We need our own live underwater camera: a pan-tilt camera under a clear dome, bolted to the seabed and steered from shore. We run reef and harbour stations for research groups and would build about 25 a year for ourselves. It's a premium product. A dead camera costs us a dive trip, so reliability comes before price, but technicians must be able to open it and change a scratched dome on the quay with hand tools.

It has to live at 55 m in sea water. We want a 4K picture with 5x zoom, sharp at full zoom from 2.5 m to as far as the water allows. It should pan at least 300 degrees, and look 80 degrees up and 25 degrees down from level, at 120 degrees a second. Our frames land up to 15 degrees out of true, and customers want an upright picture, landscape or portrait, without cropping. Hydrophones sit next to it, so it must move quietly. Divers need a small light that shows it's live. Keep it under 9 kg in air and inside 300 x 350 x 400 mm high, without the mating cable. It rides in vans and small boats, so allow for 5 g knocks.

The frames take four M12 bolts on an 85 x 244 mm pattern. The tether is 10 mm thick and ends in an eight-contact female wet plug for a 7/16-20 bulkhead connector. It carries network and 48 V at up to 1.25 A. Shore power drops out now and then, and the stream should survive half a minute of that. We have the usual machine shop, welding, sheet metal, printing, laser cutting, paint and electronics benches, plus suppliers for castings, mouldings, glass, rubber, springs, optics and plating.

# The design

**What 55 m asks for**

Fifty-five metres of sea water is 1,025 × 9.81 × 55 = 0.55 MPa. That pressure sets the housing. The camera itself only has to be quick, quiet and small enough to turn under a dome.

My first choice is what gets wet. A camera pod on a wet pan-tilt would need a rotary seal at each axis, and the sea would push a 20 mm shaft inwards with 0.55 × 314 = 173 N. Those seals wear, drag and make noise. I put the whole gimbal dry inside a fixed dome, so every seal in the housing stands still.

The dome is a bought borosilicate globe, 176 mm outside with a 5 mm wall. Acrylic would carry the load too, but divers wipe growth off it and it scratches. The membrane stress in the glass is 0.55 × 88 / (2 × 5), about 5 MPa in compression. The trouble is at its foot, where the sea presses with 10.9 kN. Glass on a hard plate would ride on an edge as the plate dishes. It therefore stands on a nitrile pad of 80 Shore A, 132 to 146 mm across and 1.5 mm thick, at 10,900 / 3,057 = 3.6 MPa, with 0.6 mm between glass and acrylic. A separate soft O-ring outside the pad does the sealing.

Under the globe I use a length of 219.1 mm PVC pipe between two clear acrylic plates. These plastics don't corrode, and a leak can be seen. A long pipe of this 8.2 mm wall would buckle at about 0.40 MPa. This one is only 147 mm long and held round by a spigot at each end, so the short-tube formula applies: 0.92 × 2,900 × 0.078^2.5 / 1.39, about 3 MPa. With a creep modulus of 1.2 GPa it still holds 1.3 MPa.

The base plate is 42 mm thick with its spigot, which gives 1.24 × 0.55 × (101.6/42)², about 4 MPa at its centre. Three wells behind the ports go down to a 6 mm floor, and I want those proved under pressure. The top plate has a 128 mm opening for the camera to pass, so it gets a skirt 12 mm beyond its spigot. I estimate 5 MPa of hoop stress there.

Each spigot carries two O-rings squeezed by 21%. The sea holds the stack shut, and two acetal straps hold it together on land.

**Seeing past our own housing**

The optics would like the tilt axis at the globe's centre. On a short neck that lies 252 mm above the frame, and the line of sight meets the top plate's rim at atan(58/124) = 25° down, with nothing to spare. An axis 19 mm higher gets atan(77/124) = 32°, but on a frame leaning 15° only 17° of that is left towards its high side. There it takes 40°, and 6° more for the lower half of a fully zoomed landscape picture.

So the globe has a neck 52 mm longer, 65 mm in all, and the yoke's arm grows with it. The globe's centre lies at 304 mm and the axis 19 mm above it, at 323 mm, which frees atan(129/124) = 46°. The price is some refraction off the centre. The head still clears the inside of the glass by about 8 mm.

In water the globe is a lens: (1.47 − 1.34)/0.088 − 0.47/0.083 = −4.2 dioptres. Even the far distance appears only 0.26 to 0.29 m from the camera, nearer than a zoom lens focuses. The front glass is therefore a close-up lens of 300 mm focal length, +3.3 dioptres. If the zoom block focuses down to 1 m at its long end, the picture is sharp from about 2 m outwards.

**Three quiet axes**

Level pictures on a leaning frame need a third axis. With the lens near level, portrait plus a 15° lean is 105° of roll, and I give it 120° each way.

A geared servo would be smaller for its torque, but it whines, and the torque isn't needed. Bringing the 0.70 kg gimbal to 120°/s in 0.2 s takes about 0.00087 × 10.5 = 0.009 N m. On a 15° lean, a centre of mass 10 mm off the pan axis adds 0.018 N m. The direct-drive pan motor is rated at 0.12 N m. Tilt and roll have 0.05 N m each, against an estimated imbalance of 0.005 N m in the head.

All three joints share one layout: a turned aluminium seat, two ball bearings preloaded by a wave spring, a frameless motor round them, a hollow stainless shaft with a 7 mm bore, and a ring magnet read by an encoder board. Tilt and roll use the same pieces. Pan has bearings of 19 mm outside diameter, 15.5 mm apart. Each g sideways puts at most 6.9 × (109 + 15.5)/15.5 = 55 N on the upper one, and its static rating is 840 N.

Leads are the harder problem. A slip ring would allow endless pan, but its brushes would have to pass 4K video for years. The brief asks for 300°, so seven thin leads are taped into one ribbon that stands on edge like a clock spring in a printed cassette. It has 430 mm in 4¼ turns and allows about 230° each way. A pin in an arc slot stops the joint at 175°.

**Power and heat**

The steady draw is 25.5 W, or 0.53 A at 48 V. At peak it is 13.2 × 2.75 = 36 W, about 0.85 A with converter losses, so the injector has room. An 11.1 V, 1 Ah pack bridges dropouts. After a minute without shore power the processor parks the head and disconnects the pack.

The processor's 6 W go through one thermal pad into the aluminium foot and a black shelf. The live tether has the sockets, so no live pin lies bare. A clip takes the cable's pull off the connector, and a relief valve lets out gas from a failed cell. Two glowing strips, in the turntable's front and rear rims, are the divers' light, since one alone would show only on the side the camera faces. One board lights both.

**Making 25 a year**

At this volume no mould or die pays back. Round pieces are turned, the yoke is milled from one block, flat ones are laser-cut, routed or milled, and the shell, cassette, drum, wire cover and light bezel are sintered nylon. The two acrylic plates ask for annealing before and after cutting, and for dry screws, because threadlocker crazes acrylic.

**Putting it together and opening it**

The roll unit goes into the head, the head onto the yoke, and the yoke into the base with its leads already through the shafts. The ribbon is wound from below before the controller closes the cassette. The camera stands on a shelf on four posts. The tube goes over it, then the top plate with its globe, then the straps. The port plug goes in last, so that air can escape while the spigots slide home.

For a new globe, nine M5 screws release three clamp segments. The shims under them are chosen to suit the new flange. Notches behind the straps take a blade to lever the plates off the tube.

**Check against the brief**

- Depth of 55 m: not met yet, and to be tested. The glass may see about 6 MPa of tension near its flange. Where the round part meets the neck, it pushes the neck inwards with about 14 N/mm. That bends the wall with 14/(4 × 0.069) × 6/5² = 12 MPa, and less 4 MPa of compression it leaves about 8 MPa of tension on the inside. Both are estimates, but EN 1595 allows this glass only 7 MPa, so the wall must be thicker there before the test.
- Size: met, 248.5 × 314.5 × 392 mm with the connector's pins, within 300 × 350 × 400 mm.
- Mass: met by the camera alone, 8.0 kg estimated. The unit also floats with 3.6 to 4.1 kg of lift, and should it slip away, it could drag a diver up. So each camera needs a belt, not in the model yet, that carries 6 kg of lead (5.5 kg under water), which makes it sink with at least 1.4 kg. The belt is buckled round the tube before the camera goes into the sea, with the lead at the sides, clear of the bolts. It comes off only when all four bolts are tight, hangs on the frame meanwhile, and goes back on before the first bolt is loosened. With it the camera weighs 14 kg in air; does your 9 kg limit cover the belt? If so, the housing must displace less water.
- Pan and tilt: 350° of pan and 90° up are met. The plate leaves 46° free downwards, so the 25° is met on a level frame when zoomed in (25 + 6 = 31°). On a frame leaning 15° the lens can aim the 40° down that its high side takes, but the foot of the picture is missed there. The globe's round part ends at atan(71/71) = 45°, and 13.4 mm off its centre it bends the view up by 0.0134 × 4.2 / 1.34 = 0.042, or 2.4°. So the neck's glass spoils the lowest 3° of a landscape picture there and the lowest 7° in portrait; how far the blur reaches above that is to be tested. The globe's round part must reach lower, and the top plate, which leaves only 46° free, must be lower or narrower.
- Upright picture: met with the lens near level, with 120° of roll each way for the 105° needed. Looking steeply up from a leaning frame can ask for more roll than that. There software that the model doesn't show yet has to turn the picture by 180°, which crops nothing and leaves at most 90° to the joint.
- Speed of 120°/s: pan takes 0.009 + 0.018 = 0.027 N m of its 0.12 N m, before the drag of leads and bearings; speed and noise are to be tested with the leads in place.
- 4K and 5x zoom: met by the bought block with its 22 to 110 mm lens. Focus from 2.5 m is to be tested in a tank, since in air the zoomed camera focuses only at about 0.3 m.
- Knocks of 5 g: the posts see 168 MPa at their stud reliefs, where 6061-T6 yields at 240 MPa, and the pan bearing at most 275 N of its 840 N. Notch, preload and fatigue at the studs must still be worked out. The whole unit is to be tested.
- Bolt pattern, tether and 48 V supply: met, with holes at 85 × 244 mm, an eight-pin 7/16-20 connector and 0.85 A of the 1.25 A; the tether's voltage drop is still to be added.
- Half a minute without power: met, since the camera runs on for a minute before it parks; the pack's 11 Wh would last about 26 minutes at the steady draw.
- Status light: provided, to the front and to the rear; how far it shows through the water is to be tested.
- Opening with hand tools: met, with 3 and 6 mm hexagon keys and a blade.
- Reliability: not shown; the bending life of the leads is to be tested.
- Price: not costed.

These weak spots stay open. At the wide end the top plate or the neck's glass enters the picture once the lens looks some 23° down at the most, and in portrait some 13° down at the most; can your customers zoom in for the rest? If not, plate and globe must change. Pan has a 10° gap. The heat in the sealed housing is unproven, and must be worked out before release.

design.py (build123d, millimetres) builds the pieces and their assembly, and ends with product, the parts list, where each made piece names the folder of its shop programs. Its other words: bodies: what moves as one, the first standing still; joins: how the copies of a body hold; joints: a tree, each at 0 in the pose drawn; flexible: thin and springy; stops: copies that meet at the end of a range; cables: drawn only; order: each copy with the way it comes from, and how far; show: about six seconds of the product at work; in_place: wound, tied or threaded where it sits; yearly: how many are made in a year; spec: the ratings, loads, sizes and flows of such a product; drives: what moves each axis; tools: tool points with their payload. Part 1 of 3:

FILE: design.py
"""Underwater pan-tilt camera dome: a direct-drive gimbal camera, dry in a glass globe, for 55 m of water."""

import math
from types import SimpleNamespace

from build123d import *


# ---------------------------------------------------------------- housing
BASE_W, BASE_L, BASE_T = 235, 280, 22
BASE_CORNER_CUT, CORNER_R, EDGE_R = 68.5, 10, 3
MOUNT_D, MOUNT_X, MOUNT_Y = 13.5, 42.5, 122  # for M12 or 1/2 inch bolts
FLAT_X = 114.5  # the straps lie on these faces of both plates
NOTCH_W, NOTCH_RAMP, NOTCH_R = 43, 4, 5
TUBE_D, TUBE_L = 219.1, 147
TUBE_WALL, TUBE_BORE, TUBE_BORE_L = 8.2, 203.2, 22  # schedule 40, both ends bored round
LEAD_L, LEAD_R = 2.2, 0.8  # 20 degree lead-in for the O-rings
SPIGOT_D, SPIGOT_L = 203, 20
BORE_RING = (196.4, 3.53)  # AS568-265
GLAND, GROOVE_W, GROOVE_AT = 2.8, 4.8, (3.5, 11)
TOP_D, TOP_T = 248, 25
OPENING_D = 128  # passes over the camera and its plugs
SKIRT_D, SKIRT_L = 198, 12  # the top plate reaches this far past its spigot, which keeps it under 5 MPa at 55 m
FLANGE_D, FLANGE_T, FLANGE_PLAY = 168, 7, 1
SHIM_D, SHIM_T = 167, 0.5  # under each clamp; chosen from 0.1 to 0.9 to suit the flange, so that the clamp lies flat within 0.1 of the glass
FACE_RING = (151.99, 3.53)  # AS568-258 in 50 Shore A, which loads the clamps with 0.6 kN
SEAT_PAD_BORE, SEAT_PAD_D, SEAT_PAD_T, SEAT_PAD_ROOM = 132, 146, 1.5, 0.5  # under the globe's neck; 55 m of water press it with 3.6 MPa
SEAT_GAP = 0.6  # the glass stands clear of the acrylic, even when the plate has dished and crept
GLOBE_D, GLOBE_WALL, GLOBE_NECK_D, GLOBE_RISE = 176, 5, 142, 110.5  # the long neck lets the lens see 46 degrees down past the top plate
CLAMP_D, CLAMP_BORE, CLAMP_T, CLAMP_GAP, CLAMP_EASE = 209, 148, 5, 4.5, 0.4
CLAMP_PCD, CLAMP_SEGMENTS, CLAMP_SCREWS = 184, (-90, 30, 150), (-45, 0, 45)
STRAP_W, STRAP_T, STRAP_L, STRAP_CORNER, STRAP_FOOT = 38, 6, 190, 4, 1
STRAP_PITCH = 25
PRY_W, PRY_DEPTH, PRY_X, PRY_R = 16, 2.5, 104.5, 4.5  # behind each strap a blade gets under both ends of the tube
M5_CLEAR, M5_DEPTH = 5.5, 19
PORT_XS, PORT_THREAD, PORT_PITCH, PORT_DEPTH = (-24, 0, 24), 11.11, 1.27, 34  # plug, connector and relief valve, 7/16-20 UNF
PORT_FACE_W, PORT_FACE_DEPTH, PASSAGE_D = 72, 1.5, 6.5  # a flat for the face seals of MCBH connector and valve
PORT_RING, PORT_SEAT_D, PORT_SEAT_DEPTH = (11, 1.5), 15, 1.15  # the plug's ring lies in a seat of the plate, squeezed by 23%
PORT_MOUTH_D, PORT_MOUTH_DEPTH = 11.3, 2.5  # clears the plug's collar, so that its head goes home
FLANGE_RING, FLANGE_GROOVE_D, FLANGE_GROOVE_DEPTH = (12.42, 1.78), 17, 1.35  # AS568-014, in the flanges of connector and valve
CONNECTOR_D, CONNECTOR_L, CONNECTOR_PIN_R, CONNECTOR_PIN_L = 15.5, 22, 4.4, 14  # MCBH8M
TETHER_D, CLIP_W, CLIP_T, CLIP_REACH, CLIP_TAP = 10, 12.7, 1.6, 14, 23  # a clip on the base takes the tether's pull off the connector
WELL_Y, WELL_L, WELL_W, WELL_FLOOR = 72, 28, 13, 6  # where the passages come up
PLUG_D, PLUG_HEAD, PLUG_L = 17, 8, 28  # two diameters of thread in the acrylic
PLUG_KEY, PLUG_KEY_DEPTH, PLUG_PILOT_D, PLUG_PILOT_DEPTH = 6, 4, 6.1, 5.5  # hexagon socket
BATTERY, TAPE_T = (66, 34, 16), 1  # the pack lies on the base, in the coldest air
POST_XY, POST_AF, POST_STUD, POST_SOCKET, POST_TAP = 50, 12, 15, 21, 13
SHELF_D, SHELF_T, SHELF_VENT_D, SHELF_VENT_R = 180, 4, 14, 74
SHELF_VENTS = (60, 145, 235, 255, 270, 285, 330)  # each 20 degrees or more from a post
SHELF_WINDOW, SHELF_WINDOW_AT = (35, 18, 4), (7.5, 60)  # passes the network and battery plugs
BAG, BAG_X, TIE_W, TIE_T, TIE_HEAD = (24, 50, 9), 68, 2.5, 1, 4
NETWORK_D, LEAD_TIE_Z, LEAD_TIE_TURN = 4, 83, 30  # the network lead is tied to a flat of one post

Z_TOP_PLATE = BASE_T + TUBE_L
Z_CLAMP = Z_TOP_PLATE + TOP_T
RECESS_DEPTH = FLANGE_T + SHIM_T
Y_PORT, Z_PORT = BASE_L / 2 - PORT_FACE_DEPTH, BASE_T / 2
STRAP_ZS = (BASE_T / 2, Z_TOP_PLATE + TOP_T / 2)

# ---------------------------------------------------------------- camera, outside
CAMERA_TURN = 10  # on its shelf
CAMERA_W, CAMERA_L, CAMERA_SIDE_R, CAMERA_CORNER_R = 97, 100, 110, 32
CAMERA_H = 69
Z_TURNTABLE, TURNTABLE_GAP = 202, 0.5
TURNTABLE_D, TURNTABLE_T = 85, 8
ARM_W, ARM_X, ARM_BLEND = 28, 30.5, 3
TILT_RISE = 121  # tilt axis over the turntable's underside
TILT_POSE = 2.5
HUB_D, HUB_X, HUB_END, SEAM = 40, 27.5, 45, 0.3
CAP_T, CAP_FACE_D, CAP_DISH_D, CAP_DISH = 3, 33.6, 29.5, 0.2
LENS_X = -7.5  # lens axis beside the pan axis
HEAD_D, HEAD_FRONT, HEAD_REAR, HEAD_REAR_R = 65, 44, -38, 2
TRIM_AT, TRIM_T = 35.5, 0.8
GLASS_D, GLASS_T = 62.4, 1.5  # its thickness where it lies on the bezel's ledge
GLASS_BACK_R = 155  # a close-up lens
HOOD_MOUTH_D, HOOD_STEP_D, HOOD_CONE, ZOOM_BAFFLE_D, ZOOM_MOUTH_D, ZOOM_BAFFLE = 45, 41, 0.8, 30, 26, 2  # the rings behind the glass
LIGHT_W, LIGHT_H, LIGHT_Z, GUIDE_W, GUIDE_T = 58, 4, 3.5, 53, 1.5
PINHOLE_D, PINHOLE_AT = 1.2, (-42, -17.5)  # in the top of the base, beside the turntable

Z_CAMERA = Z_TURNTABLE - TURNTABLE_GAP - CAMERA_H
Z_TILT = Z_TURNTABLE + TILT_RISE
Z_SHELF = Z_CAMERA - SHELF_T
POST_L = Z_SHELF - BASE_T - SPIGOT_L
NECK_X = HUB_X - SEAM - LENS_X

PAN_RANGE, TILT_RANGE, ROLL_RANGE, ZOOM_TRAVEL = 175, 90, 120, 14

# ---------------------------------------------------------------- one joint
# Pan, tilt and roll are built alike; z runs from the back of the motor seat toward the moving link
BEARING_BORE, BEARING_BACK = 10, -1.5
BEARING_BOND, JOURNAL_PLAY = 0.025, 0.01  # the front outer ring is bonded; the rear one and the inner rings slide
WAVE_T, WAVE_ROOM, WAVE_PLAY = 0.2, 1.2, 0.2  # the wave spring in front of the rear outer ring sets the preload
SLEEVE_EDGE = 0.25  # the sleeve lies between the inner rings, so that the nut goes tight without loading the balls
SEAT_T, SEAT_TOP, SEAT_STEP = 3.5, 13, 1
LEAD_NOTCH_W = 5
WEB_T, WEB_SINK, WINDOW_W, WINDOW_L = 3, 0.3, 5.4, 9.4
STACK_AT, STACK_T, WINDING, AIR_GAP = 5, 7, 0.9, 0.3
ROTOR_AT, ROTOR_T = 4.5, 8
SMALL_MOTOR, PAN_MOTOR = (28, 33), (41, 47)  # stator and rotor, outside
FLOOR_AT, FLOOR_T, LEDGE = 13.8, 3.5, 1
SHAFT_BORE, SHAFT_TIP = 7, -7  # the leads' plugs pass the bore
SHAFT_SEAT_D, SHAFT_PRESS, SHAFT_NOSE, SHAFT_COLLAR_D = 10, 0.04, 0.5, 12  # tilt and roll: pressed in from the motor's side, up to the collar
PAN_PILOT_D, PAN_FLANGE_D, PAN_FLANGE_T, PAN_SCREW_R = 12, 26, 3, 10.5  # pan: a flange and four screws take the gimbal's overturning moment
SHAFT_PITCH, SHAFT_RELIEF = 0.75, (-1.9, -0.7, 8.9)  # M10 x 0.75; the relief's ends and diameter
NUT_D, NUT_FACE_D, NUT_FLANGE_D, NUT_FLANGE_T, NUT_AF = 12, 11.2, 14.6, 2, 13
MAGNET_D, MAGNET_T = 16, 3
ENCODER_D, ENCODER_BORE, ENCODER_T, ENCODER_MOUTH = 32.6, 16.6, 1.2, 90
ENCODER_SCREW_R, ENCODER_SOCKET_R, ENCODER_SOCKET_BACK = 13.3, 12.3, 1.5
GLUE, SLIP, LEAD_IN = 0.04, 0.05, 0.3  # play on the diameter; chamfer
M2_CLEAR, M2_SINK_D, M3_CLEAR, M3_SINK_D = 2.4, 4.5, 3.4, 6.7
PIN_D, PIN_L, PIN_BOND, STOP_PLAY = 2, 8, 0.05, 0.2  # each pin is bonded on the floor of its hole
BUSH_WALL = 0.5  # of the bushes that line the leads' holes

# The sizes that follow the bearing; rise lifts the motor on its seat. Tilt and roll run in 6700s. Pan carries the whole gimbal
# on 6800s 15.5 apart: at most 55 N on the upper one for each g sideways, so their static rating of 840 N bears a knock of 15 g
SMALL_JOINT = SimpleNamespace(bearing_d=15, bearing_w=4, inner_d=11.2, outer_bore=13.6, wave_bore=12.2, tube_d=18.5, flange_d=32, screw_r=13.3, notch_r=11, window_r=13.6, rise=0)
PAN_JOINT = SimpleNamespace(bearing_d=19, bearing_w=5, inner_d=12.9, outer_bore=16.6, wave_bore=15.2, tube_d=22, flange_d=40, screw_r=16.5, notch_r=14, window_r=16.5, rise=6)
JOINTS = (PAN_JOINT, SMALL_JOINT, SMALL_JOINT)

TILT_ENDS = (-TILT_RANGE - TILT_POSE, TILT_RANGE - TILT_POSE)
ROTOR_END = ROTOR_AT + ROTOR_T
FLOOR_END = FLOOR_AT + FLOOR_T

# ---------------------------------------------------------------- camera, inside
Z_PAN_SEAT, TILT_SEAT_X, ROLL_SEAT_Y = 178, 36, 24.5
SHELL_WALL, SHELL_TOP, SHELL_LIFT, SHELL_PLAY, SHELL_OPENING, SHELL_EDGE = 2, 4, 0.5, 0.3, 64, 0.8
VENT_W, VENT_L, VENT_PITCH, VENT_Z = 2, 26, 5, 29
PILLAR_X, PILLAR_Y, PILLAR_L, PILLAR_AF, PILLAR_STUD = 31, 33, 32, 5.5, 6
FOOT_T, FOOT_BOSS_D, TRIPOD_BOSS_D, TRIPOD_BOSS_H = 2.5, 7, 14, 8
TRIPOD_THREAD, TRIPOD_PITCH, TRIPOD_PIN_D, TRIPOD_PIN_Y = 6.35, 1.27, 4, -14  # 1/4-20 UNC, ISO 1222
TRIPOD_PIN_PRESS = 0.02
DECK_VENT_D, DECK_VENT_R = 16, 33
BOARD_T, MAIN_BOARD_INSET = 1.6, 3
CONTROLLER_D, CONTROLLER_SCREW_R, CONTROLLER_SCREWS, SPACER_L = 64, 28, (90, 210, 330), 12
CONTROLLER_MOUTH_R = 31
MOTOR_SOCKETS = {"tilt": 30, "roll": 150, "pan": 270}  # degrees round the controller
SIGNAL_SOCKETS = {"pan": 0, "tilt": 120, "roll": 240, "light": 300}
LINK_SOCKET = 60
LINK_AT, BATTERY_AT, VIDEO_AT, NETWORK_Y = (-4, -36), (17, 44), (-40, -6), 47  # the sockets' mouths on the main board
MODULE, MODULE_X, MODULE_HEADER_X, CHIP_X, CHIP_W, CHIP_T = (30, 44, 1.2), -25, -33.5, -21, 16, 1.6
MODULE_LIFT, MODULE_SOCKET, MODULE_PLUG = 1.5, (5, 10.2, 1.15), (3, 8.4, 1.15)  # Molex SlimStack 54722
MODULE_SCREW_PITCH, PAD_T, PAD_SQUEEZED = (23, 26), 2, 1.6
STANDOFF_D, STANDOFF_PILOT_D, STANDOFF_PILOT_L, STANDOFF_HOLE = 4.35, 2.8, 1.4, 3  # M2, soldered to the main board
BELL_D, BELL_FLANGE_D, BELL_FLANGE_T, BELL_DISH_D, BELL_SCREW_R, BELL_PILOT = 50, 62, 2.5, 44, 28, 1
BELL_TAP = 4.8
PAN_STOP_R, PAN_PIN_OUT, PAN_SLOT_DEPTH = 36, 3, 2.9
POCKET_H, POCKET_D, CHANNEL_W, BAY_R, BAY_Y, POCKET_R = 6.4, 48, 12, 40, -25, 3
LIGHT_FLOOR_Y, GUIDE_BACK_Y, PRINT_PLAY = -27, -29, 0.15
LIGHT_BOARD_T, LIGHT_SOCKET_Y = 0.8, -22.5
WAY_D, WAY_X, WAY_BUSH_L = 8, 36.7, 7  # cable way up the arm
DUCT_W, DUCT_L, DUCT_Z, DUCT_FLOOR, COVER_LAP, COVER_T = 18, 82, 56, 40, 2, 1.2
HUB_BORE, CAP_SPIGOT, CAP_BORE, CAP_ROOM = 34, 4.7, 32.7, 1.3
TAB_W, BARB, BARB_AT, BARB_RAMP, BARB_GROOVE_W = 4, 0.3, 3.3, 0.7, 1.7  # the cap's four catches, which bend by 1.8%
CAP_NOTCH_W, CAP_NOTCH_DEPTH, CAP_NOTCH_R = 6, 0.8, 17.2  # under the cap, for a blade
TILT_STOP_R, LUG_H, LUG_HALF = 17.6, 2, 6  # the lug runs this many degrees to each side
HEAD_THREAD, HEAD_PITCH, HEAD_THREAD_L, HEAD_BORE = 60, 0.75, 6, 59.2  # M60 x 0.75
HEAD_RELIEF_D, RELIEF_W = 60.4, 1.5
HEAD_RIB_D, HEAD_RIB_T, HEAD_PAD_END, HEAD_PAD_R = 52, 7, 19, 6.5
CLOCK_R, CLOCK_OUT = 28, 2.5
BEZEL_BORE, BEZEL_SPIGOT, BEZEL_RELIEF_D, BEZEL_EDGE = 56, 5, 58.8, 0.4
REAR_CAP_T, REAR_CAP_BORE, SPANNER_D, SPANNER_R = 2, 55.6, 3, 20
CARRIER_D, CARRIER_AT, CARRIER_RIM_D, CARRIER_RIM_H, CARRIER_SCREW_R = 42, 3, 38, 3, 12
ROLL_STOP_R, ROLL_PIN_OUT, ROLL_SLOT_DEPTH, ROLL_WAY_R = 18.8, 4.6, 2, 23.7
ZOOM_REAR_D, ZOOM_D, ZOOM_NOSE_D, ZOOM_STEP, ZOOM_SHOULDER, ZOOM_FRONT = 34, 40, 36, 30, 60.5, 64.5
ZOOM_BORE, ZOOM_GROUP_AT, ZOOM_GROUP_T, ZOOM_RECESS, ZOOM_TAP, ZOOM_SOCKET_R = 29, 52, 9, 5, 6.5, 6
HOOD_D, HOOD_FRONT, HOOD_STEP_H = 55, 65.3, 0.6
RANGE_W, RANGE_R, RANGE_T = 5, 23, 3
RANGE_SOCKET_TURN, RANGE_SOCKET_AT, RANGE_PAD, RANGE_PAD_H = 60, 53, 8, 0.8  # on the zoom block's barrel, in reach through the head's open mouth

# The seven leads that go up the pan shaft are taped side by side into one ribbon, which stands on edge in a cassette like a clock spring.
# Its 430 mm lie tight on the drum, or against the wall, only after 230 degrees either way. Heights count from the controller's back
VIDEO_D, MOTOR_D, SIGNAL_D, WIRE_D, POWER_D, BATTERY_D = 0.81, 1.2, 1, 0.6, 2, 1.4
RIBBON = {"tilt motor": MOTOR_D, "roll signal": SIGNAL_D, "video": VIDEO_D, "roll motor": MOTOR_D, "tilt signal": SIGNAL_D, "light plus": WIRE_D, "light return": WIRE_D}
RIBBON_AT, RIBBON_SLOT, COIL_TURNS = 0.7, 1.6, 4  # whole turns between drum and wall
CASSETTE_BORE, CASSETTE_WALL, CASSETTE_H, CASSETTE_PLAY, FILM_T = 45.6, 1.2, 7.8, 0.75, 0.5
CASSETTE_BOSS_D, CASSETTE_WELL_D, CASSETTE_EAR = 11, 7.8, 2  # the spacers clamp its ears to the deck; a nut driver fits the wells
ANCHOR_TURN, ANCHOR_FROM, ANCHOR_TO = 30, 10.5, 18  # the slot that holds the ribbon's outer end leaves the wall on a tangent
COMB_R, COMB_W, COMB_TURNS = 33, 4, (190, 255, 315)  # guide the leads on to their sockets
DRUM_D, DRUM_NECK_D, DRUM_BORE, DRUM_BEND, DRUM_LIFT, DRUM_H, DRUM_SOCKET, DRUM_LIP_R, DRUM_RIM = 19, 17, 8, 3.8, 0.9, 9.2, 1.8, 0.4, 0.25

# Sockets: width, thickness, depth
SH3, SH4, GH6, MICRO_FIT, RJ45 = (5, 2.9, 4.3), (6, 2.9, 4.3), (10.8, 4.2, 4.2), (12.7, 4.4, 9.9), (15.4, 13.5, 17.8)
SOCKET_WALL, SOCKET_MOUTH, PLUG_GRIP, PLUG_PRESS = 0.6, 2.6, 2, 0.04
MICRO_FIT_GRIP, MICRO_FIT_MOUTH, MICRO_FIT_PEG_Y, MICRO_FIT_PEG_D, MICRO_FIT_PITCH = 9, 8.92, 4.32, 3, 3  # mouth and peg from its pins
MICRO_FIT_LATCH_W, MICRO_FIT_LATCH_H, LATCH_ROOM = 4, 7, 2.5  # its top over the board, and what the shell leaves it to lift
COAX_BASE, COAX_POST, COAX_CAP, COAX_TAIL, COAX_RISE = (2.6, 2.6, 0.35), (2, 1.25), (2.8, 2.4), 3, 1.7  # U.FL
RJ45_MOUTH, RJ45_PEG_Y, RJ45_PEG_PITCH = 14, 6.35, 11.43  # from the socket's first row of pins
RJ45_PLUG, RJ45_BOOT_Y, RJ45_BOOT_DROP = (11.7, 8.2, 14), 57, 12  # IEC 60603-7

Z_MAIN_BOARD = Z_PAN_SEAT - WEB_T - PILLAR_L - BOARD_T
Z_MAIN_TOP = Z_MAIN_BOARD + BOARD_T
Z_CONTROLLER = Z_PAN_SEAT - WEB_T - CASSETTE_EAR - SPACER_L
Z_MODULE = Z_MAIN_BOARD - MODULE_LIFT - MODULE[2]
Z_CHIP = Z_MODULE - CHIP_T
Z_NETWORK = Z_MAIN_TOP + RJ45[1] / 2
BELL_TOP = Z_TURNTABLE + BELL_PILOT - Z_PAN_SEAT - PAN_JOINT.rise
PILLARS = [(sx * PILLAR_X, sy * PILLAR_Y) for sx, sy in ((1, 1), (-1, 1), (-1, -1), (1, -1))]
MODULE_SCREWS = [(MODULE_X + sx * MODULE_SCREW_PITCH[0] / 2, sy * MODULE_SCREW_PITCH[1] / 2) for sx in (1, -1) for sy in (1, -1)]
UP = (Align.CENTER, Align.CENTER, Align.MIN)
DOWN = (Align.CENTER, Align.CENTER, Align.MAX)


def polar(r, degrees):
    return r * math.cos(math.radians(degrees)), r * math.sin(math.radians(degrees))


def half_section(points):
    """Half the section of a round piece, from (radius, z) corners."""
    with BuildSketch(Plane.XZ) as section:
        Polygon(*points, align=None)
    return section.sketch


def arc_slot(r, middle, half_angle, width):
    """The slot in which a stop pin runs half_angle to each side; its ends meet the pin there."""
    half = half_angle - math.degrees((width - PIN_D) / 2 / r)
    with BuildSketch() as slot:
        with BuildLine():
            path = CenterArc((0, 0), r, middle - half, 2 * half)
        SlotArc(path, width)
    return slot.sketch


# ================================================================ housing
def base_outline():
    x, y, cut = BASE_W / 2, BASE_L / 2, BASE_CORNER_CUT
    side = [(x - cut, -y), (x, cut - y), (x, -NOTCH_W / 2 - NOTCH_RAMP), (FLAT_X, -NOTCH_W / 2)]
    side += [(u, -v) for u, v in reversed(side)]
    with BuildSketch() as outline:
        Polygon(*side, *[(-u, -v) for u, v in side], align=None)
        fillet(outline.vertices().filter_by(lambda v: abs(v.Y) > NOTCH_W), CORNER_R)
        fillet(outline.vertices().filter_by(lambda v: abs(v.Y) < NOTCH_W), NOTCH_R)
    return outline.sketch


def spigot_profile():
    """The spigot of both plates from its shoulder out, with two O-ring grooves."""
    r, root = SPIGOT_D / 2, TUBE_BORE / 2 - GLAND
    points = [(r, 0)]
    for z in GROOVE_AT:
        points += [(r, z), (root, z), (root, z + GROOVE_W), (r, z + GROOVE_W)]
    return points + [(r, SPIGOT_L - LEAD_L), (r - LEAD_R, SPIGOT_L)]


def strap_holes(z):
    """Two tapped holes in each flat."""
    for side in (1, -1):
        with Locations(Plane((side * FLAT_X, 0, z), x_dir=(0, 1, 0), z_dir=(side, 0, 0))):
            with GridLocations(STRAP_PITCH, 0, 2, 1):
                Cylinder(2.5, M5_DEPTH, align=DOWN, mode=Mode.SUBTRACT)


def pry_notches():
    with BuildSketch() as notches:
        with PolarLocations(PRY_X, 2):
            RectangleRounded(2 * PRY_W, PRY_W, PRY_R, align=(Align.MIN, Align.CENTER))
    return notches.sketch


def make_base_plate():
    with BuildPart() as plate:
        extrude(base_outline(), BASE_T, dir=(0, 0, 1))
        fillet(plate.edges().group_by(Axis.Z)[0] + plate.edges().group_by(Axis.Z)[-1], EDGE_R)
        revolve(half_section([(r, BASE_T + z) for r, z in [(0, 0), *spigot_profile(), (0, SPIGOT_L)]]), Axis.Z)
        with GridLocations(2 * MOUNT_X, 2 * MOUNT_Y, 2, 2):
            Hole(MOUNT_D / 2)
        strap_holes(STRAP_ZS[0])
        extrude(Pos(0, 0, BASE_T) * pry_notches(), -PRY_DEPTH, mode=Mode.SUBTRACT)
        with Locations(CLIP):
            Cylinder(2.5, CLIP_TAP, align=DOWN, mode=Mode.SUBTRACT)
        with Locations((0, 0, BASE_T + SPIGOT_L)), GridLocations(2 * POST_XY, 2 * POST_XY, 2, 2):
            Cylinder(3, POST_SOCKET, align=DOWN, mode=Mode.SUBTRACT)
        with BuildSketch(Plane.XY.offset(WELL_FLOOR)):
            with Locations([(x, WELL_Y) for x in PORT_XS]):
                SlotOverall(WELL_L, WELL_W, rotation=90)
        extrude(amount=BASE_T + SPIGOT_L, mode=Mode.SUBTRACT)
        with Locations(PORTS[1]):
            Box(PORT_FACE_W, 2 * BASE_T, PORT_FACE_DEPTH, align=UP, mode=Mode.SUBTRACT)
        with Locations(*PORTS):
            for d, depth in ((PORT_THREAD, PORT_DEPTH), (PASSAGE_D, Y_PORT - WELL_Y)):
                Cylinder(d / 2, depth, align=DOWN, mode=Mode.SUBTRACT)
        with Locations(PORTS[0]):
            CounterBoreHole(PORT_MOUTH_D / 2, PORT_SEAT_D / 2, PORT_SEAT_DEPTH, PORT_MOUTH_DEPTH)
    return plate.part


def top_outline():
    with BuildSketch() as outline:
        Circle(TOP_D / 2)
        Rectangle(2 * FLAT_X, 2 * TOP_D, mode=Mode.INTERSECT)
        fillet(outline.vertices().filter_by(lambda v: abs(abs(v.X) - FLAT_X) < 0.01), CORNER_R)
    return outline.sketch


def seat_grooves():
    """Bore, outside diameter and depth under the glass of the grooves for pad and O-ring. The sea presses the ring on its groove's inner wall."""
    return (SEAT_PAD_BORE - 2 * SEAT_PAD_ROOM, SEAT_PAD_D + 2 * SEAT_PAD_ROOM, SEAT_PAD_T), (FACE_RING[0], FACE_RING[0] + 2 * GROOVE_W, GLAND)


def skirt_profile():
    """The top plate's skirt, from the end of its spigot."""
    r, end = SKIRT_D / 2, SPIGOT_L + SKIRT_L
    return [(r, SPIGOT_L), (r, end - 1), (r - 1, end)]


def make_top_plate():
    glass = TOP_T - RECESS_DEPTH
    with BuildPart() as plate:
        extrude(top_outline(), TOP_T)
        fillet(plate.edges().group_by(Axis.Z)[0] + plate.edges().group_by(Axis.Z)[-1], EDGE_R)
        revolve(half_section([(r, -z) for r, z in [(0, 0), *spigot_profile(), *skirt_profile(), (0, SPIGOT_L + SKIRT_L)]]), Axis.Z)
        with Locations((0, 0, TOP_T)):
            CounterBoreHole(OPENING_D / 2, (FLANGE_D + FLANGE_PLAY) / 2, RECESS_DEPTH + SEAT_GAP)
            with Locations([polar(CLAMP_PCD / 2, a + b) for a in CLAMP_SEGMENTS for b in CLAMP_SCREWS]):
                Cylinder(2.5, M5_DEPTH, align=DOWN, mode=Mode.SUBTRACT)
        for bore, outside, depth in seat_grooves():
            with BuildSketch(Plane.XY.offset(glass)):
                Circle(outside / 2)
                Circle(bore / 2, mode=Mode.SUBTRACT)
            extrude(amount=-depth, mode=Mode.SUBTRACT)
        extrude(pry_notches(), PRY_DEPTH, mode=Mode.SUBTRACT)
        strap_holes(STRAP_ZS[1] - Z_TOP_PLATE)
    return plate.part


def seat_pad_outline():
    with BuildSketch() as outline:
        Circle(SEAT_PAD_D / 2)
        Circle(SEAT_PAD_BORE / 2, mode=Mode.SUBTRACT)
    return outline.sketch


def make_seat_pad():
    """Hard rubber that the globe stands on: it spreads the sea's load, and shears as the plate dishes"""
    with BuildPart() as pad:
        extrude(seat_pad_outline(), SEAT_PAD_T)
    return pad.part


def make_tube():
    r, bore, raw = TUBE_D / 2, TUBE_BORE / 2, TUBE_D / 2 - TUBE_WALL
    end = [(r, 0.5), (r - 0.5, 0), (bore + LEAD_R, 0), (bore, LEAD_L), (bore, TUBE_BORE_L), (raw, TUBE_BORE_L + 1)]
    with BuildPart() as tube:
        revolve(half_section(end + [(u, TUBE_L - z) for u, z in reversed(end)]), Axis.Z)
    return tube.part


def make_globe():
    centre = FLANGE_T + GLOBE_RISE
    with BuildPart() as globe:
        with BuildSketch(Plane.XZ) as section:
            with Locations((0, centre)):
                Circle(GLOBE_D / 2)
            Rectangle(GLOBE_NECK_D, centre, align=(Align.CENTER, Align.MIN))
            Rectangle(FLANGE_D, FLANGE_T, align=(Align.CENTER, Align.MIN))
            with Locations((0, centre)):
                Circle(GLOBE_D / 2 - GLOBE_WALL, mode=Mode.SUBTRACT)
            Rectangle(GLOBE_NECK_D - 2 * GLOBE_WALL, centre, align=(Align.CENTER, Align.MIN), mode=Mode.SUBTRACT)
            Rectangle(GLOBE_D, 2 * GLOBE_D, align=(Align.MIN, Align.MIN), mode=Mode.INTERSECT)
            fillet(section.vertices().filter_by(lambda v: 1 < v.X < GLOBE_NECK_D / 2 + 1 and FLANGE_T + 1 < v.Y < centre), 4)
            fillet(section.vertices().filter_by(lambda v: v.X > GLOBE_NECK_D / 2 - 0.1 and v.Y < FLANGE_T + 0.1), 1.5)
        revolve(axis=Axis.Z)
    return globe.part


def clamp_outline(outside=CLAMP_D):
    half = 180 / len(CLAMP_SEGMENTS)
    apex = CLAMP_GAP / 2 / math.sin(math.radians(half))
    with BuildSketch() as outline:
        Circle(outside / 2)
        Circle(CLAMP_BORE / 2, mode=Mode.SUBTRACT)
        with Locations((apex, 0)):
            Polygon((0, 0), polar(2 * CLAMP_D, -half), polar(2 * CLAMP_D, half), align=None, mode=Mode.INTERSECT)
    return outline.sketch


def make_clamp_segment():
    with BuildPart() as segment:
        extrude(clamp_outline(), CLAMP_T)
        chamfer(segment.edges().group_by(Axis.Z)[-1], CLAMP_EASE)
        with Locations([polar(CLAMP_PCD / 2, a) for a in CLAMP_SCREWS]):
            Hole(M5_CLEAR / 2)
    return segment.part


def make_globe_shim():
    with BuildPart() as shim:
        extrude(clamp_outline(SHIM_D), SHIM_T)
    return shim.part


STRAP_HOLES = [(z - STRAP_FOOT, side * STRAP_PITCH / 2) for z in STRAP_ZS for side in (1, -1)]


def strap_outline():
    with BuildSketch() as outline:
        Rectangle(STRAP_L, STRAP_W, align=(Align.MIN, Align.CENTER))
        chamfer(outline.vertices(), STRAP_CORNER)
    return outline.sketch


def make_strap():
    with BuildPart() as strap:
        extrude(strap_outline(), STRAP_T)
        with Locations(STRAP_HOLES):
            Hole(M5_CLEAR / 2)
    return strap.part


PLUG_RELIEF = (-4, -1.5, 9.3)


def make_port_plug():
    """Its head is knurled and takes a key; it goes home on the plate, and the collar under it backs the O-ring."""
    r, head, (low, high, relief) = PORT_THREAD / 2, PLUG_D / 2, PLUG_RELIEF
    with BuildPart() as plug:
        revolve(half_section([(0, -PLUG_L), (r - 1, -PLUG_L), (r, 1 - PLUG_L), (r, low), (relief / 2, low), (relief / 2, high), (r, high),
                              (r, 0), (head, 0), (head, PLUG_HEAD - 1), (head - 1, PLUG_HEAD), (0, PLUG_HEAD)]), Axis.Z)
        with BuildSketch(Plane.XY.offset(PLUG_HEAD)):
            RegularPolygon(PLUG_KEY / 2, 6, major_radius=False)
        extrude(amount=-PLUG_KEY_DEPTH, mode=Mode.SUBTRACT)
        with Locations((0, 0, PLUG_HEAD)):
            Hole(PLUG_PILOT_D / 2, PLUG_PILOT_DEPTH)
    return plug.part


POST_RELIEF = (-2, 0, 4.6)


def make_post():
    low, high, relief = POST_RELIEF
    with BuildPart() as post:
        with BuildSketch():
            RegularPolygon(POST_AF / 2, 6, major_radius=False)
        extrude(amount=POST_L)
        revolve(half_section([(0, -POST_STUD), (2.2, -POST_STUD), (3, 0.8 - POST_STUD), (3, low), (relief / 2, low), (relief / 2, high), (0, high)]), Axis.Z)
        with Locations((0, 0, POST_L)):
            Hole(2, POST_TAP)
    return post.part


def shelf_outline():
    with BuildSketch() as outline:
        Circle(SHELF_D / 2)
        with Locations(SHELF_WINDOW_AT):
            RectangleRounded(*SHELF_WINDOW, mode=Mode.SUBTRACT)
        with Locations([polar(SHELF_VENT_R, a) for a in SHELF_VENTS]):
            Circle(SHELF_VENT_D / 2, mode=Mode.SUBTRACT)
        with Locations([polar(math.hypot(POST_XY, POST_XY), a - CAMERA_TURN) for a in range(45, 360, 90)]):
            Circle(2.25, mode=Mode.SUBTRACT)
        with GridLocations(2 * BAG_X, 0, 2, 1), GridLocations(BAG[0] + TIE_T, 0, 2, 1):
            Circle(2.25, mode=Mode.SUBTRACT)
        Circle(3.4, mode=Mode.SUBTRACT)
    return outline.sketch


def make_shelf():
    with BuildPart() as shelf:
        extrude(shelf_outline(), SHELF_T)
        with Locations((0, TRIPOD_PIN_Y)):
            Hole((TRIPOD_PIN_D - TRIPOD_PIN_PRESS) / 2)
    return shelf.part


# ================================================================ pieces of the joints
ENCODER_SCREWS = [(ENCODER_SCREW_R, 0), (-ENCODER_SCREW_R, 0)]
PAN_SCREWS = [polar(PAN_SCREW_R, a) for a in range(45, 360, 90)]


def seat_screws(joint):
    return [polar(joint.screw_r, a) for a in range(45, 360, 90)]


def sleeve_ends(joint):
    """The sleeve fills the room between the two bearings."""
    return BEARING_BACK + joint.bearing_w, SEAT_TOP + joint.rise - joint.bearing_w


def web_window(joint):
    with BuildSketch() as window:
        with Locations((0, -joint.window_r)):
            SlotOverall(WINDOW_L, WINDOW_W)
    return window.sketch


def motor_mount(seat, joint):
    """What the fixed link's web has for a joint: pilot bore, seat screws, encoder screws and a window for the leads."""
    with Locations(seat * Pos(0, 0, -WEB_T) * Rot(0, 180, 0)):
        Cylinder(joint.tube_d / 2, WEB_T, align=DOWN, mode=Mode.SUBTRACT)
        with Locations(seat_screws(joint)):
            CounterSinkHole(M2_CLEAR / 2, M2_SINK_D / 2 + WEB_SINK, WEB_T, 90)
        with Locations(ENCODER_SCREWS):
            Cylinder(1, WEB_T, align=DOWN, mode=Mode.SUBTRACT)
    extrude(seat * web_window(joint), -WEB_T, mode=Mode.SUBTRACT)


def lead_notch(joint):
    with BuildSketch() as notch:
        with Locations((0, -joint.notch_r - joint.flange_d / 4)):
            SlotOverall(joint.flange_d / 2, LEAD_NOTCH_W, rotation=90)
    return notch.sketch


def make_motor_seat(joint=SMALL_JOINT):
    tube, bonded, sliding, c = (joint.tube_d - GLUE) / 2, (joint.bearing_d + BEARING_BOND) / 2, (joint.bearing_d + JOURNAL_PLAY) / 2, LEAD_IN
    flange, step, shoulder = joint.flange_d / 2, joint.tube_d / 2 + SEAT_STEP, joint.outer_bore / 2
    (rear, front), low, stack, top = sleeve_ends(joint), BEARING_BACK, STACK_AT + joint.rise, SEAT_TOP + joint.rise
    with BuildPart() as seat:
        revolve(half_section([(sliding + c, low), (tube - c, low), (tube, low + c), (tube, 0), (flange, 0), (flange, SEAT_T), (step, SEAT_T), (step, stack), (tube, stack),
                              (tube, top - c), (tube - c, top), (bonded + c, top), (bonded, top - c), (bonded, front), (shoulder, front),
                              (shoulder, rear + WAVE_ROOM), (sliding, rear + WAVE_ROOM), (sliding, low + c)]), Axis.Z)
        with Locations(seat_screws(joint)):
            Hole(1)
        extrude(lead_notch(joint), SEAT_T, mode=Mode.SUBTRACT)
    return seat.part


def make_pan_seat():
    return make_motor_seat(PAN_JOINT)


def shaft_journal(joint):
    """A shaft from its bore round the threaded end, and along the journal to the shoulder: (radius, z)."""
    r, bore, (low, high, relief) = (BEARING_BORE - JOURNAL_PLAY) / 2, SHAFT_BORE / 2, SHAFT_RELIEF
    return [(bore, SHAFT_TIP + LEAD_IN), (bore + LEAD_IN, SHAFT_TIP), (r - 0.5, SHAFT_TIP), (r, SHAFT_TIP + 0.5), (r, low), (relief / 2, low), (relief / 2, high), (r, high),
            (r, SEAT_TOP + joint.rise)]


def make_shaft():
    seat, bore, ring, collar, c = (SHAFT_SEAT_D + SHAFT_PRESS) / 2, SHAFT_BORE / 2, SMALL_JOINT.inner_d / 2, SHAFT_COLLAR_D / 2, LEAD_IN
    with BuildPart() as shaft:
        revolve(half_section([*shaft_journal(SMALL_JOINT), (ring, SEAT_TOP), (collar, SEAT_TOP + collar - ring), (collar, FLOOR_AT), (seat, FLOOR_AT), (seat, FLOOR_END - SHAFT_NOSE),
                              (seat - SHAFT_NOSE / 2, FLOOR_END), (bore + c, FLOOR_END), (bore, FLOOR_END - c)]), Axis.Z)
    return shaft.part


PAN_FLANGE_AT = FLOOR_END + PAN_JOINT.rise
PAN_SHAFT_TOP = PAN_FLANGE_AT + PAN_FLANGE_T


def make_pan_shaft():
    """It drops through the bell's floor, and its flange is screwed down on it."""
    pilot, flange, bore, shoulder, c = (PAN_PILOT_D - SLIP) / 2, PAN_FLANGE_D / 2, SHAFT_BORE / 2, SEAT_TOP + PAN_JOINT.rise, LEAD_IN
    with BuildPart() as shaft:
        revolve(half_section([*shaft_journal(PAN_JOINT), (pilot, shoulder), (pilot, PAN_FLANGE_AT), (flange, PAN_FLANGE_AT), (flange, PAN_SHAFT_TOP - c), (flange - c, PAN_SHAFT_TOP),
                              (bore + c, PAN_SHAFT_TOP), (bore, PAN_SHAFT_TOP - c)]), Axis.Z)
        with Locations([(x, y, PAN_SHAFT_TOP) for x, y in PAN_SCREWS]):
            Hole(1, PAN_FLANGE_T)
    return shaft.part


def make_bearing_sleeve(joint=SMALL_JOINT):
    rear, front = sleeve_ends(joint)
    with BuildPart() as sleeve:
        Cylinder(joint.inner_d / 2 + SLEEVE_EDGE, front - rear, align=UP)
        chamfer(sleeve.edges().filter_by(GeomType.CIRCLE), SLEEVE_EDGE)
        Hole((BEARING_BORE + SLIP) / 2)
    return sleeve.part


def make_pan_sleeve():
    return make_bearing_sleeve(PAN_JOINT)


def nut_hexagon():
    with BuildSketch() as hexagon:
        RegularPolygon(NUT_AF / 2, 6, major_radius=False)
    return hexagon.sketch


def make_bearing_nut():
    r, ring, flange, face = (NUT_D - GLUE) / 2, NUT_FACE_D / 2, SHAFT_TIP + NUT_FLANGE_T, BEARING_BACK
    with BuildPart() as nut:
        revolve(half_section([(BEARING_BORE / 2, SHAFT_TIP), (NUT_FLANGE_D / 2, SHAFT_TIP), (NUT_FLANGE_D / 2, flange), (r, flange),
                              (r, face + ring - r), (ring, face), (BEARING_BORE / 2, face)]), Axis.Z)
        extrude(nut_hexagon(), SHAFT_TIP, mode=Mode.INTERSECT)
    return nut.part


def encoder_outline():
    with BuildSketch() as outline:
        Circle(ENCODER_D / 2)
        Circle(ENCODER_BORE / 2, mode=Mode.SUBTRACT)
        Polygon((0, 0), polar(ENCODER_D, -90 - ENCODER_MOUTH / 2), polar(ENCODER_D, ENCODER_MOUTH / 2 - 90), align=None, mode=Mode.SUBTRACT)
    return outline.sketch


def make_encoder_board():
    with BuildPart() as board:
        extrude(encoder_outline(), ENCODER_T)
        with Locations(ENCODER_SCREWS):
            Hole(1.1)
    return board.part


def rotor_seat(motor, mouth, shaft_d):
    """The room in a moving link for a magnet ring and the shaft: (radius, z) from its mouth to the end of the shaft."""
    r, bore, c = motor[1] / 2, shaft_d / 2, LEAD_IN
    return [(r + c, mouth), (r, mouth + c), (r, ROTOR_END), (r - LEDGE, ROTOR_END), (r - LEDGE, FLOOR_AT), (bore + c, FLOOR_AT), (bore, FLOOR_AT + c), (bore, FLOOR_END)]


# ================================================================ camera base
def camera_outline(inset=0):
    """A square with bowed sides and round corners."""
    r = CAMERA_SIDE_R - inset
    with BuildSketch() as outline:
        Rectangle(2 * CAMERA_W, 2 * CAMERA_L)
        for x, y in ((1, 0), (-1, 0), (0, 1), (0, -1)):
            with Locations(Pos(x * (CAMERA_W / 2 - CAMERA_SIDE_R), y * (CAMERA_L / 2 - CAMERA_SIDE_R)) * Rot(0, 0, math.degrees(math.atan2(-y, -x)))):
                Circle(r, mode=Mode.INTERSECT)
        fillet(outline.vertices(), CAMERA_CORNER_R - inset)
    return outline.sketch


def make_base_shell():
    ceiling, deck = CAMERA_H - SHELL_TOP, Z_PAN_SEAT - Z_CAMERA
    with BuildPart() as shell:
        extrude(Pos(0, 0, SHELL_LIFT) * camera_outline(), CAMERA_H - SHELL_LIFT)
        fillet(shell.edges().group_by(Axis.Z)[-1], SHELL_EDGE)
        extrude(camera_outline(SHELL_WALL), ceiling, mode=Mode.SUBTRACT)
        with BuildSketch(Plane.XY.offset(deck)):
            for x, y in PILLARS:
                with Locations(Pos(x, y) * Rot(0, 0, math.degrees(math.atan2(y, x)))):
                    Circle(4.5)
                    Rectangle(7, 2 * SHELL_WALL, align=(Align.MIN, Align.CENTER))
        extrude(amount=ceiling - deck)
        with Locations([(x, y, deck) for x, y in PILLARS]):
            Cylinder(2, 6, align=UP, mode=Mode.SUBTRACT)  # for M3 inserts
        Hole(SHELL_OPENING / 2)
        with Locations((*PINHOLE_AT, CAMERA_H)):
            Hole(PINHOLE_D / 2, SHELL_TOP)
        extrude(Pos(0, 0, CAMERA_H) * arc_slot(PAN_STOP_R, 180, PAN_RANGE, PIN_D + 4 * STOP_PLAY), -PAN_SLOT_DEPTH, dir=(0, 0, 1), mode=Mode.SUBTRACT)
        with BuildSketch(Plane.YZ):
            with Locations((0, VENT_Z)), GridLocations(VENT_PITCH, 0, 7, 1):
                SlotOverall(VENT_L, VENT_W, rotation=90)
        extrude(amount=CAMERA_W, both=True, mode=Mode.SUBTRACT)
        with BuildSketch(Plane.XZ):
            with Locations((0, Z_NETWORK - Z_CAMERA)):
                RectangleRounded(RJ45[0], RJ45[1] - 1, 1)
            with Locations((BATTERY_AT[0], Z_MAIN_TOP + MICRO_FIT[1] / 2 - Z_CAMERA)):
                RectangleRounded(MICRO_FIT[0] + 1, MICRO_FIT[1] + 2, 1)
            with Locations((BATTERY_AT[0], Z_MAIN_TOP - Z_CAMERA)):
                RectangleRounded(MICRO_FIT_LATCH_W + 3, MICRO_FIT_LATCH_H + LATCH_ROOM, 1, align=(Align.CENTER, Align.MIN))
        extrude(amount=-CAMERA_L, mode=Mode.SUBTRACT)
    return shell.part


FOOT_PAD_H = Z_CHIP - PAD_SQUEEZED - Z_CAMERA
FOOT_BOSS_H = Z_MAIN_BOARD - Z_CAMERA


def foot_pad():
    with BuildSketch() as pad:
        with Locations((CHIP_X - 2, 0)):
            RectangleRounded(CHIP_W + 4, CHIP_W + 4, 2)
    return pad.sketch

def make_camera_foot():
    """Closes the base, and is the processor's heat sink."""
    with BuildPart() as foot:
        extrude(camera_outline(SHELL_WALL + SHELL_PLAY), FOOT_T)
        extrude(foot_pad(), FOOT_PAD_H)
        Cylinder(TRIPOD_BOSS_D / 2, TRIPOD_BOSS_H, align=UP)
        with Locations(PILLARS):
            Cylinder(FOOT_BOSS_D / 2, FOOT_BOSS_H, align=UP)
        with Locations([Pos(x, y) * Rot(180, 0, 0) for x, y in PILLARS]):
            CounterSinkHole(M3_CLEAR / 2, M3_SINK_D / 2 + WEB_SINK, FOOT_BOSS_H, 90)
        Hole(TRIPOD_THREAD / 2)
        with Locations((0, TRIPOD_PIN_Y)):
            Hole(TRIPOD_PIN_D / 2 + SLIP)
    return foot.part


DECK_VENTS = [polar(DECK_VENT_R, a + 60) for a in CONTROLLER_SCREWS]
CONTROLLER_HOLES = [polar(CONTROLLER_SCREW_R, a) for a in CONTROLLER_SCREWS]


def make_deck():
    with BuildPart() as deck:
        extrude(camera_outline(SHELL_WALL + SHELL_PLAY), -WEB_T)
        motor_mount(Location(), PAN_JOINT)
        for places, d in ((PILLARS, M3_CLEAR), (CONTROLLER_HOLES, 3), (DECK_VENTS, DECK_VENT_D)):
            with Locations(places):
                Hole(d / 2)
    return deck.part


def make_main_board():
    with BuildPart() as board:
        extrude(camera_outline(MAIN_BOARD_INSET), BOARD_T)
        with Locations(PILLARS):
            Hole(1.6)
        with Locations((0, NETWORK_Y - RJ45_MOUTH + RJ45_PEG_Y)), GridLocations(RJ45_PEG_PITCH, 0, 2, 1):
            Hole(1.6)
        with Locations((BATTERY_AT[0], BATTERY_AT[1] - MICRO_FIT_MOUTH + MICRO_FIT_PEG_Y)):
            Hole(MICRO_FIT_PEG_D / 2)
        with Locations(MODULE_SCREWS):
            Hole(STANDOFF_HOLE / 2)
    return board.part


def make_controller_board():
    """It hangs under the deck with its parts down."""
    with BuildPart() as board:
        Cylinder(CONTROLLER_D / 2, BOARD_T, align=UP)
        with Locations([(x, -y) for x, y in CONTROLLER_HOLES]):
            Hole(1.6)
    return board.part


COIL_OUTER, COIL_INNER = (CASSETTE_BORE - RIBBON_SLOT) / 2, (DRUM_D + RIBBON_SLOT) / 2 + PRINT_PLAY
DRUM_RUN = math.sqrt((COIL_INNER - DRUM_BEND) ** 2 - DRUM_BEND**2)  # the ribbon runs so far straight from the axis, then bends onto the drum
DRUM_EXIT = -math.degrees(math.atan2(DRUM_RUN, DRUM_BEND))


def cassette_walls():
    """The wall round the coil, the anchor that leaves it, and the combs."""
    outside, inner_cheek = CASSETTE_BORE / 2 + CASSETTE_WALL, COIL_OUTER - RIBBON_SLOT / 2 - CASSETTE_WALL
    with BuildSketch() as walls:
        with Locations([Rot(0, 0, a) * Pos(COMB_R, 0) for a in COMB_TURNS]):
            Rectangle(RIBBON_SLOT + 2 * CASSETTE_WALL, COMB_W)
            Rectangle(RIBBON_SLOT, COMB_W, mode=Mode.SUBTRACT)
        Circle(outside)
        with Locations(Rot(0, 0, ANCHOR_TURN) * Pos(inner_cheek, 0)):
            Rectangle(outside - inner_cheek, ANCHOR_TO, align=Align.MIN)
            Rectangle(CASSETTE_WALL + RIBBON_SLOT, ANCHOR_FROM, align=Align.MIN, mode=Mode.SUBTRACT)
            with Locations((CASSETTE_WALL, 0)):
                Rectangle(RIBBON_SLOT, ANCHOR_TO, align=Align.MIN, mode=Mode.SUBTRACT)
        Circle(CASSETTE_BORE / 2, mode=Mode.SUBTRACT)
    return walls.sketch


def make_cassette():
    """It hangs under the deck, open toward the controller, whose back closes it."""
    with BuildPart() as cassette:
        with BuildSketch(Plane.XY.offset(CASSETTE_H)):
            Circle(COMB_R + RIBBON_SLOT / 2 + CASSETTE_WALL + PRINT_PLAY)
            Circle(DRUM_D / 2 + CASSETTE_PLAY, mode=Mode.SUBTRACT)
        extrude(amount=CASSETTE_WALL)
        with Locations([(x, y, CASSETTE_H) for x, y in CONTROLLER_HOLES]):
            Cylinder(CASSETTE_BOSS_D / 2, SPACER_L + CASSETTE_EAR - CASSETTE_H, align=UP)
            Cylinder(CASSETTE_WELL_D / 2, SPACER_L - CASSETTE_H, align=UP, mode=Mode.SUBTRACT)
            Hole(M3_CLEAR / 2)
        extrude(Pos(0, 0, CASSETTE_H) * cassette_walls(), CASSETTE_H - RIBBON_AT, dir=(0, 0, -1))
    return cassette.part


def cassette_floor_outline():
    with BuildSketch() as outline:
        Circle(CASSETTE_BORE / 2 + CASSETTE_WALL)
    return outline.sketch


def make_cassette_floor():
    """A smooth film on the controller's back, for the ribbon's edge to slide on."""
    with BuildPart() as floor:
        extrude(cassette_floor_outline(), FILM_T)
    return floor.part


# ================================================================ pan link
BELL_SCREWS = [polar(BELL_SCREW_R, a) for a in range(45, 360, 90)]


def make_pan_bell():
    r, flange, under, bore, c = BELL_D / 2, (BELL_FLANGE_D - SLIP) / 2, BELL_TOP - BELL_FLANGE_T, PAN_PILOT_D / 2, LEAD_IN
    with BuildPart() as bell:
        revolve(half_section([*rotor_seat(PAN_MOTOR, ROTOR_AT, PAN_PILOT_D)[:-1], (bore, FLOOR_END - c), (bore + c, FLOOR_END), (BELL_DISH_D / 2, FLOOR_END),
                              (BELL_DISH_D / 2, BELL_TOP), (flange - c, BELL_TOP), (flange, BELL_TOP - c), (flange, under), (r, under), (r, ROTOR_AT)]), Axis.Z)
        with Locations(BELL_SCREWS):
            Hole(M2_CLEAR / 2)
        with Locations([Pos(x, y, FLOOR_AT) * Rot(180, 0, 0) for x, y in PAN_SCREWS]):
            CounterSinkHole(M2_CLEAR / 2, M2_SINK_D / 2 + WEB_SINK, FLOOR_T, 90)
    return bell.part


def make_lead_drum():
    """It sits on the pan nut's hexagon. Its slot holds the ribbon's inner end, so the leads do not twist in the shaft."""
    nut, rim, roof = Z_PAN_SEAT + SHAFT_TIP - Z_CONTROLLER, DRUM_D / 2 + DRUM_RIM, DRUM_H - CASSETTE_WALL
    with BuildPart() as drum:
        revolve(half_section([(0, roof), (rim, roof), (rim, DRUM_H), (DRUM_NECK_D / 2, DRUM_H), (DRUM_NECK_D / 2, nut + DRUM_SOCKET), (0, nut + DRUM_SOCKET)]), Axis.Z)
        with BuildSketch(Plane.XY.offset(nut)):
            RegularPolygon(NUT_AF / 2 + PRINT_PLAY, 6, major_radius=False)
        extrude(amount=DRUM_SOCKET, mode=Mode.SUBTRACT)
        with BuildSketch(Plane.XY.offset(roof)) as core:
            Circle(DRUM_D / 2)
            with BuildLine():
                bend = CenterArc((DRUM_BEND, -DRUM_RUN), DRUM_BEND, 180, 180 + DRUM_EXIT)
            SlotArc(bend, RIBBON_SLOT, mode=Mode.SUBTRACT)
            Rectangle(RIBBON_SLOT, DRUM_RUN, align=(Align.CENTER, Align.MAX), mode=Mode.SUBTRACT)
            fillet(core.vertices().sort_by(Axis.Y)[0], DRUM_LIP_R)
        extrude(amount=roof - DRUM_LIFT, dir=(0, 0, -1))
        Hole(DRUM_BORE / 2)
    return drum.part


def turntable_pocket():
    """Room for the leads round the shaft and out to the arm, and for the lights in front and behind."""
    with BuildSketch() as pocket:
        Circle(BAY_R)
        Rectangle(2 * TURNTABLE_D, -2 * BAY_Y, mode=Mode.SUBTRACT)
        fillet(pocket.vertices(), POCKET_R)
        Circle(POCKET_D / 2)
        Rectangle(2 * CHANNEL_W, 2 - 2 * BAY_Y)
        with Locations((0, 0)):
            RectangleRounded(WAY_X + WAY_D / 2, CHANNEL_W, WAY_D / 2, align=(Align.MIN, Align.CENTER))
    return pocket.sketch


def arm_section():
    """Arm and hub seen along the tilt axis, with the blends into the turntable and the hub."""
    with BuildSketch() as section:
        Rectangle(2 * ARM_W, TURNTABLE_T, align=(Align.CENTER, Align.MIN))
        Rectangle(ARM_W, TILT_RISE, align=(Align.CENTER, Align.MIN))
        with Locations((0, TILT_RISE)):
            Circle(HUB_D / 2)
        fillet(section.vertices().filter_by(lambda v: abs(abs(v.X) - ARM_W / 2) < 0.01), ARM_BLEND)
    return section.sketch


def light_slot(play=0):
    with BuildSketch(Plane.XZ) as slot:
        with Locations((0, LIGHT_Z)):
            SlotOverall(LIGHT_W - 2 * play, LIGHT_H - 2 * play)
    return slot.sketch


def duct(lap=0):
    with BuildSketch() as opening:
        with Locations((0, DUCT_Z)):
            SlotOverall(DUCT_L + 2 * lap, DUCT_W + 2 * lap, rotation=90)
    return opening.sketch


def tilt_slot():
    return arc_slot(TILT_STOP_R, 90, TILT_RANGE + LUG_HALF, PIN_D + 2 * STOP_PLAY)


def make_yoke():
    """Turntable, arm and tilt hub in one piece."""
    r = TURNTABLE_D / 2
    with BuildPart() as yoke:
        extrude(Plane.YZ * arm_section(), r)
        with BuildSketch(Plane.XZ) as side:
            Rectangle(r, TURNTABLE_T, align=Align.MIN)
            with Locations((ARM_X, 0)):
                Rectangle(r - ARM_X, TILT_RISE, align=Align.MIN)
            fillet(side.vertices().filter_by(lambda v: abs(v.X - ARM_X) < 0.01 and abs(v.Y - TURNTABLE_T) < 0.01), ARM_BLEND)
        extrude(amount=r, both=True, mode=Mode.INTERSECT)
        Cylinder(r, TILT_RISE, align=UP, mode=Mode.INTERSECT)
        Cylinder(r, TURNTABLE_T, rotation=(0, 0, 180), align=UP)
        with Locations(Plane((HUB_X, 0, TILT_RISE), x_dir=(0, 0, 1), z_dir=(1, 0, 0))):
            Cylinder(HUB_D / 2, HUB_END - HUB_X, align=UP)
        seat = Pos(0, 0, -Z_TURNTABLE) * TILT
        mouth, end, bore, c = TILT_SEAT_X - HUB_X, TILT_SEAT_X - HUB_END, HUB_BORE / 2, LEAD_IN
        for room in ([(0, 0), (bore, 0), (bore, mouth), (0, mouth)], [(0, end), (bore + c, end), (bore, end + c), (bore, -WEB_T), (0, -WEB_T)]):
            revolve(seat * half_section(room), Axis((0, 0, TILT_RISE), (1, 0, 0)), mode=Mode.SUBTRACT)
        with Locations(seat * Pos(0, 0, end + BARB_AT)):
            Cylinder(bore + BARB + STOP_PLAY, BARB_GROOVE_W, align=UP, mode=Mode.SUBTRACT)
        motor_mount(seat, SMALL_JOINT)
        extrude(seat * Pos(0, 0, mouth) * tilt_slot(), LUG_H, dir=(1, 0, 0), mode=Mode.SUBTRACT)
        extrude(Plane.YZ.offset(ARM_X) * duct(), DUCT_FLOOR - ARM_X, mode=Mode.SUBTRACT)
        extrude(Plane.YZ.offset(ARM_X) * duct(COVER_LAP), COVER_T, mode=Mode.SUBTRACT)
        with Locations((WAY_X, 0)):
            Cylinder(WAY_D / 2, TILT_RISE - SMALL_JOINT.window_r, align=UP, mode=Mode.SUBTRACT)
        Cylinder(BELL_FLANGE_D / 2, BELL_PILOT, align=UP, mode=Mode.SUBTRACT)
        extrude(turntable_pocket(), POCKET_H, dir=(0, 0, 1), mode=Mode.SUBTRACT)
        for turn in (0, 180):
            extrude(Rot(0, 0, turn) * Pos(0, LIGHT_FLOOR_Y) * light_slot(), r, mode=Mode.SUBTRACT)
        with Locations(BELL_SCREWS):
            Cylinder(1, BELL_PILOT + BELL_TAP, align=UP, mode=Mode.SUBTRACT)
        with Locations((-PAN_STOP_R, 0)):  # between the two lights
            Cylinder((PIN_D + PIN_BOND) / 2, PIN_L - PAN_PIN_OUT, align=UP, mode=Mode.SUBTRACT)
    return yoke.part


def make_wire_cover():
    """Closes the duct in the arm's inner face"""
    with BuildPart() as cover:
        extrude(duct(COVER_LAP - PRINT_PLAY), COVER_T)
        extrude(duct(-PRINT_PLAY), COVER_T + 1)
    return cover.part


def make_light_bezel():
    with BuildPart() as bezel:
        extrude(Pos(0, LIGHT_FLOOR_Y) * light_slot(PRINT_PLAY), TURNTABLE_D / 2)
        Cylinder(TURNTABLE_D / 2 - PRINT_PLAY, TURNTABLE_T, align=UP, mode=Mode.INTERSECT)
        Cylinder(BAY_R - 0.5, TURNTABLE_T, align=UP, mode=Mode.SUBTRACT)
        with Locations((0, 0, LIGHT_Z)):
            Box(GUIDE_W + 2 * PRINT_PLAY, 2 * TURNTABLE_D, GUIDE_T + 2 * PRINT_PLAY, mode=Mode.SUBTRACT)
    return bezel.part


def guide_outline():
    with BuildSketch() as outline:
        Circle(TURNTABLE_D / 2)
        with Locations((0, GUIDE_BACK_Y)):
            Rectangle(GUIDE_W, TURNTABLE_D, align=(Align.CENTER, Align.MAX), mode=Mode.INTERSECT)
    return outline.sketch


def make_light_guide():
    """Edge-glow acrylic: lit on its face, it shines at its rim."""
    with BuildPart() as guide:
        extrude(guide_outline(), GUIDE_T)
    return guide.part


def light_board_outline():
    with BuildSketch() as outline:
        Circle(BAY_R - 1)
        Rectangle(GUIDE_W - 3, 2 * TURNTABLE_D, mode=Mode.INTERSECT)
        Rectangle(2 * TURNTABLE_D, 1 - 2 * BAY_Y, mode=Mode.SUBTRACT)
        Rectangle(CHANNEL_W, 2 - 2 * BAY_Y)  # joins the two ends, over the leads
        fillet(outline.vertices(), 1)
    return outline.sketch


def make_light_board():
    with BuildPart() as board:
        extrude(light_board_outline(), LIGHT_BOARD_T, dir=(0, 0, 1))
    return board.part


def cap_catch():
    """A catch's outside, from its tip: (radius, z). Both ramps are shallow, so that a blade in the notch lifts the cap off."""
    shank, barb = HUB_BORE / 2 - SLIP, HUB_BORE / 2 + BARB
    return [(shank, -CAP_SPIGOT), (barb, BARB_RAMP - CAP_SPIGOT), (barb, 0.1 - BARB_AT - BARB_RAMP), (shank, 0.1 - BARB_AT), (shank, 0)]


def cap_tabs():
    with BuildSketch() as tabs:
        for angle in (45, 135):
            Rectangle(2 * HUB_D, TAB_W, rotation=angle)
    return tabs.sketch


def cap_notch():
    with BuildSketch() as notch:
        with Locations((0, -CAP_NOTCH_R)):
            RectangleRounded(CAP_NOTCH_W, 2 * CAP_NOTCH_W, 2.2, align=(Align.CENTER, Align.MAX))
    return notch.sketch
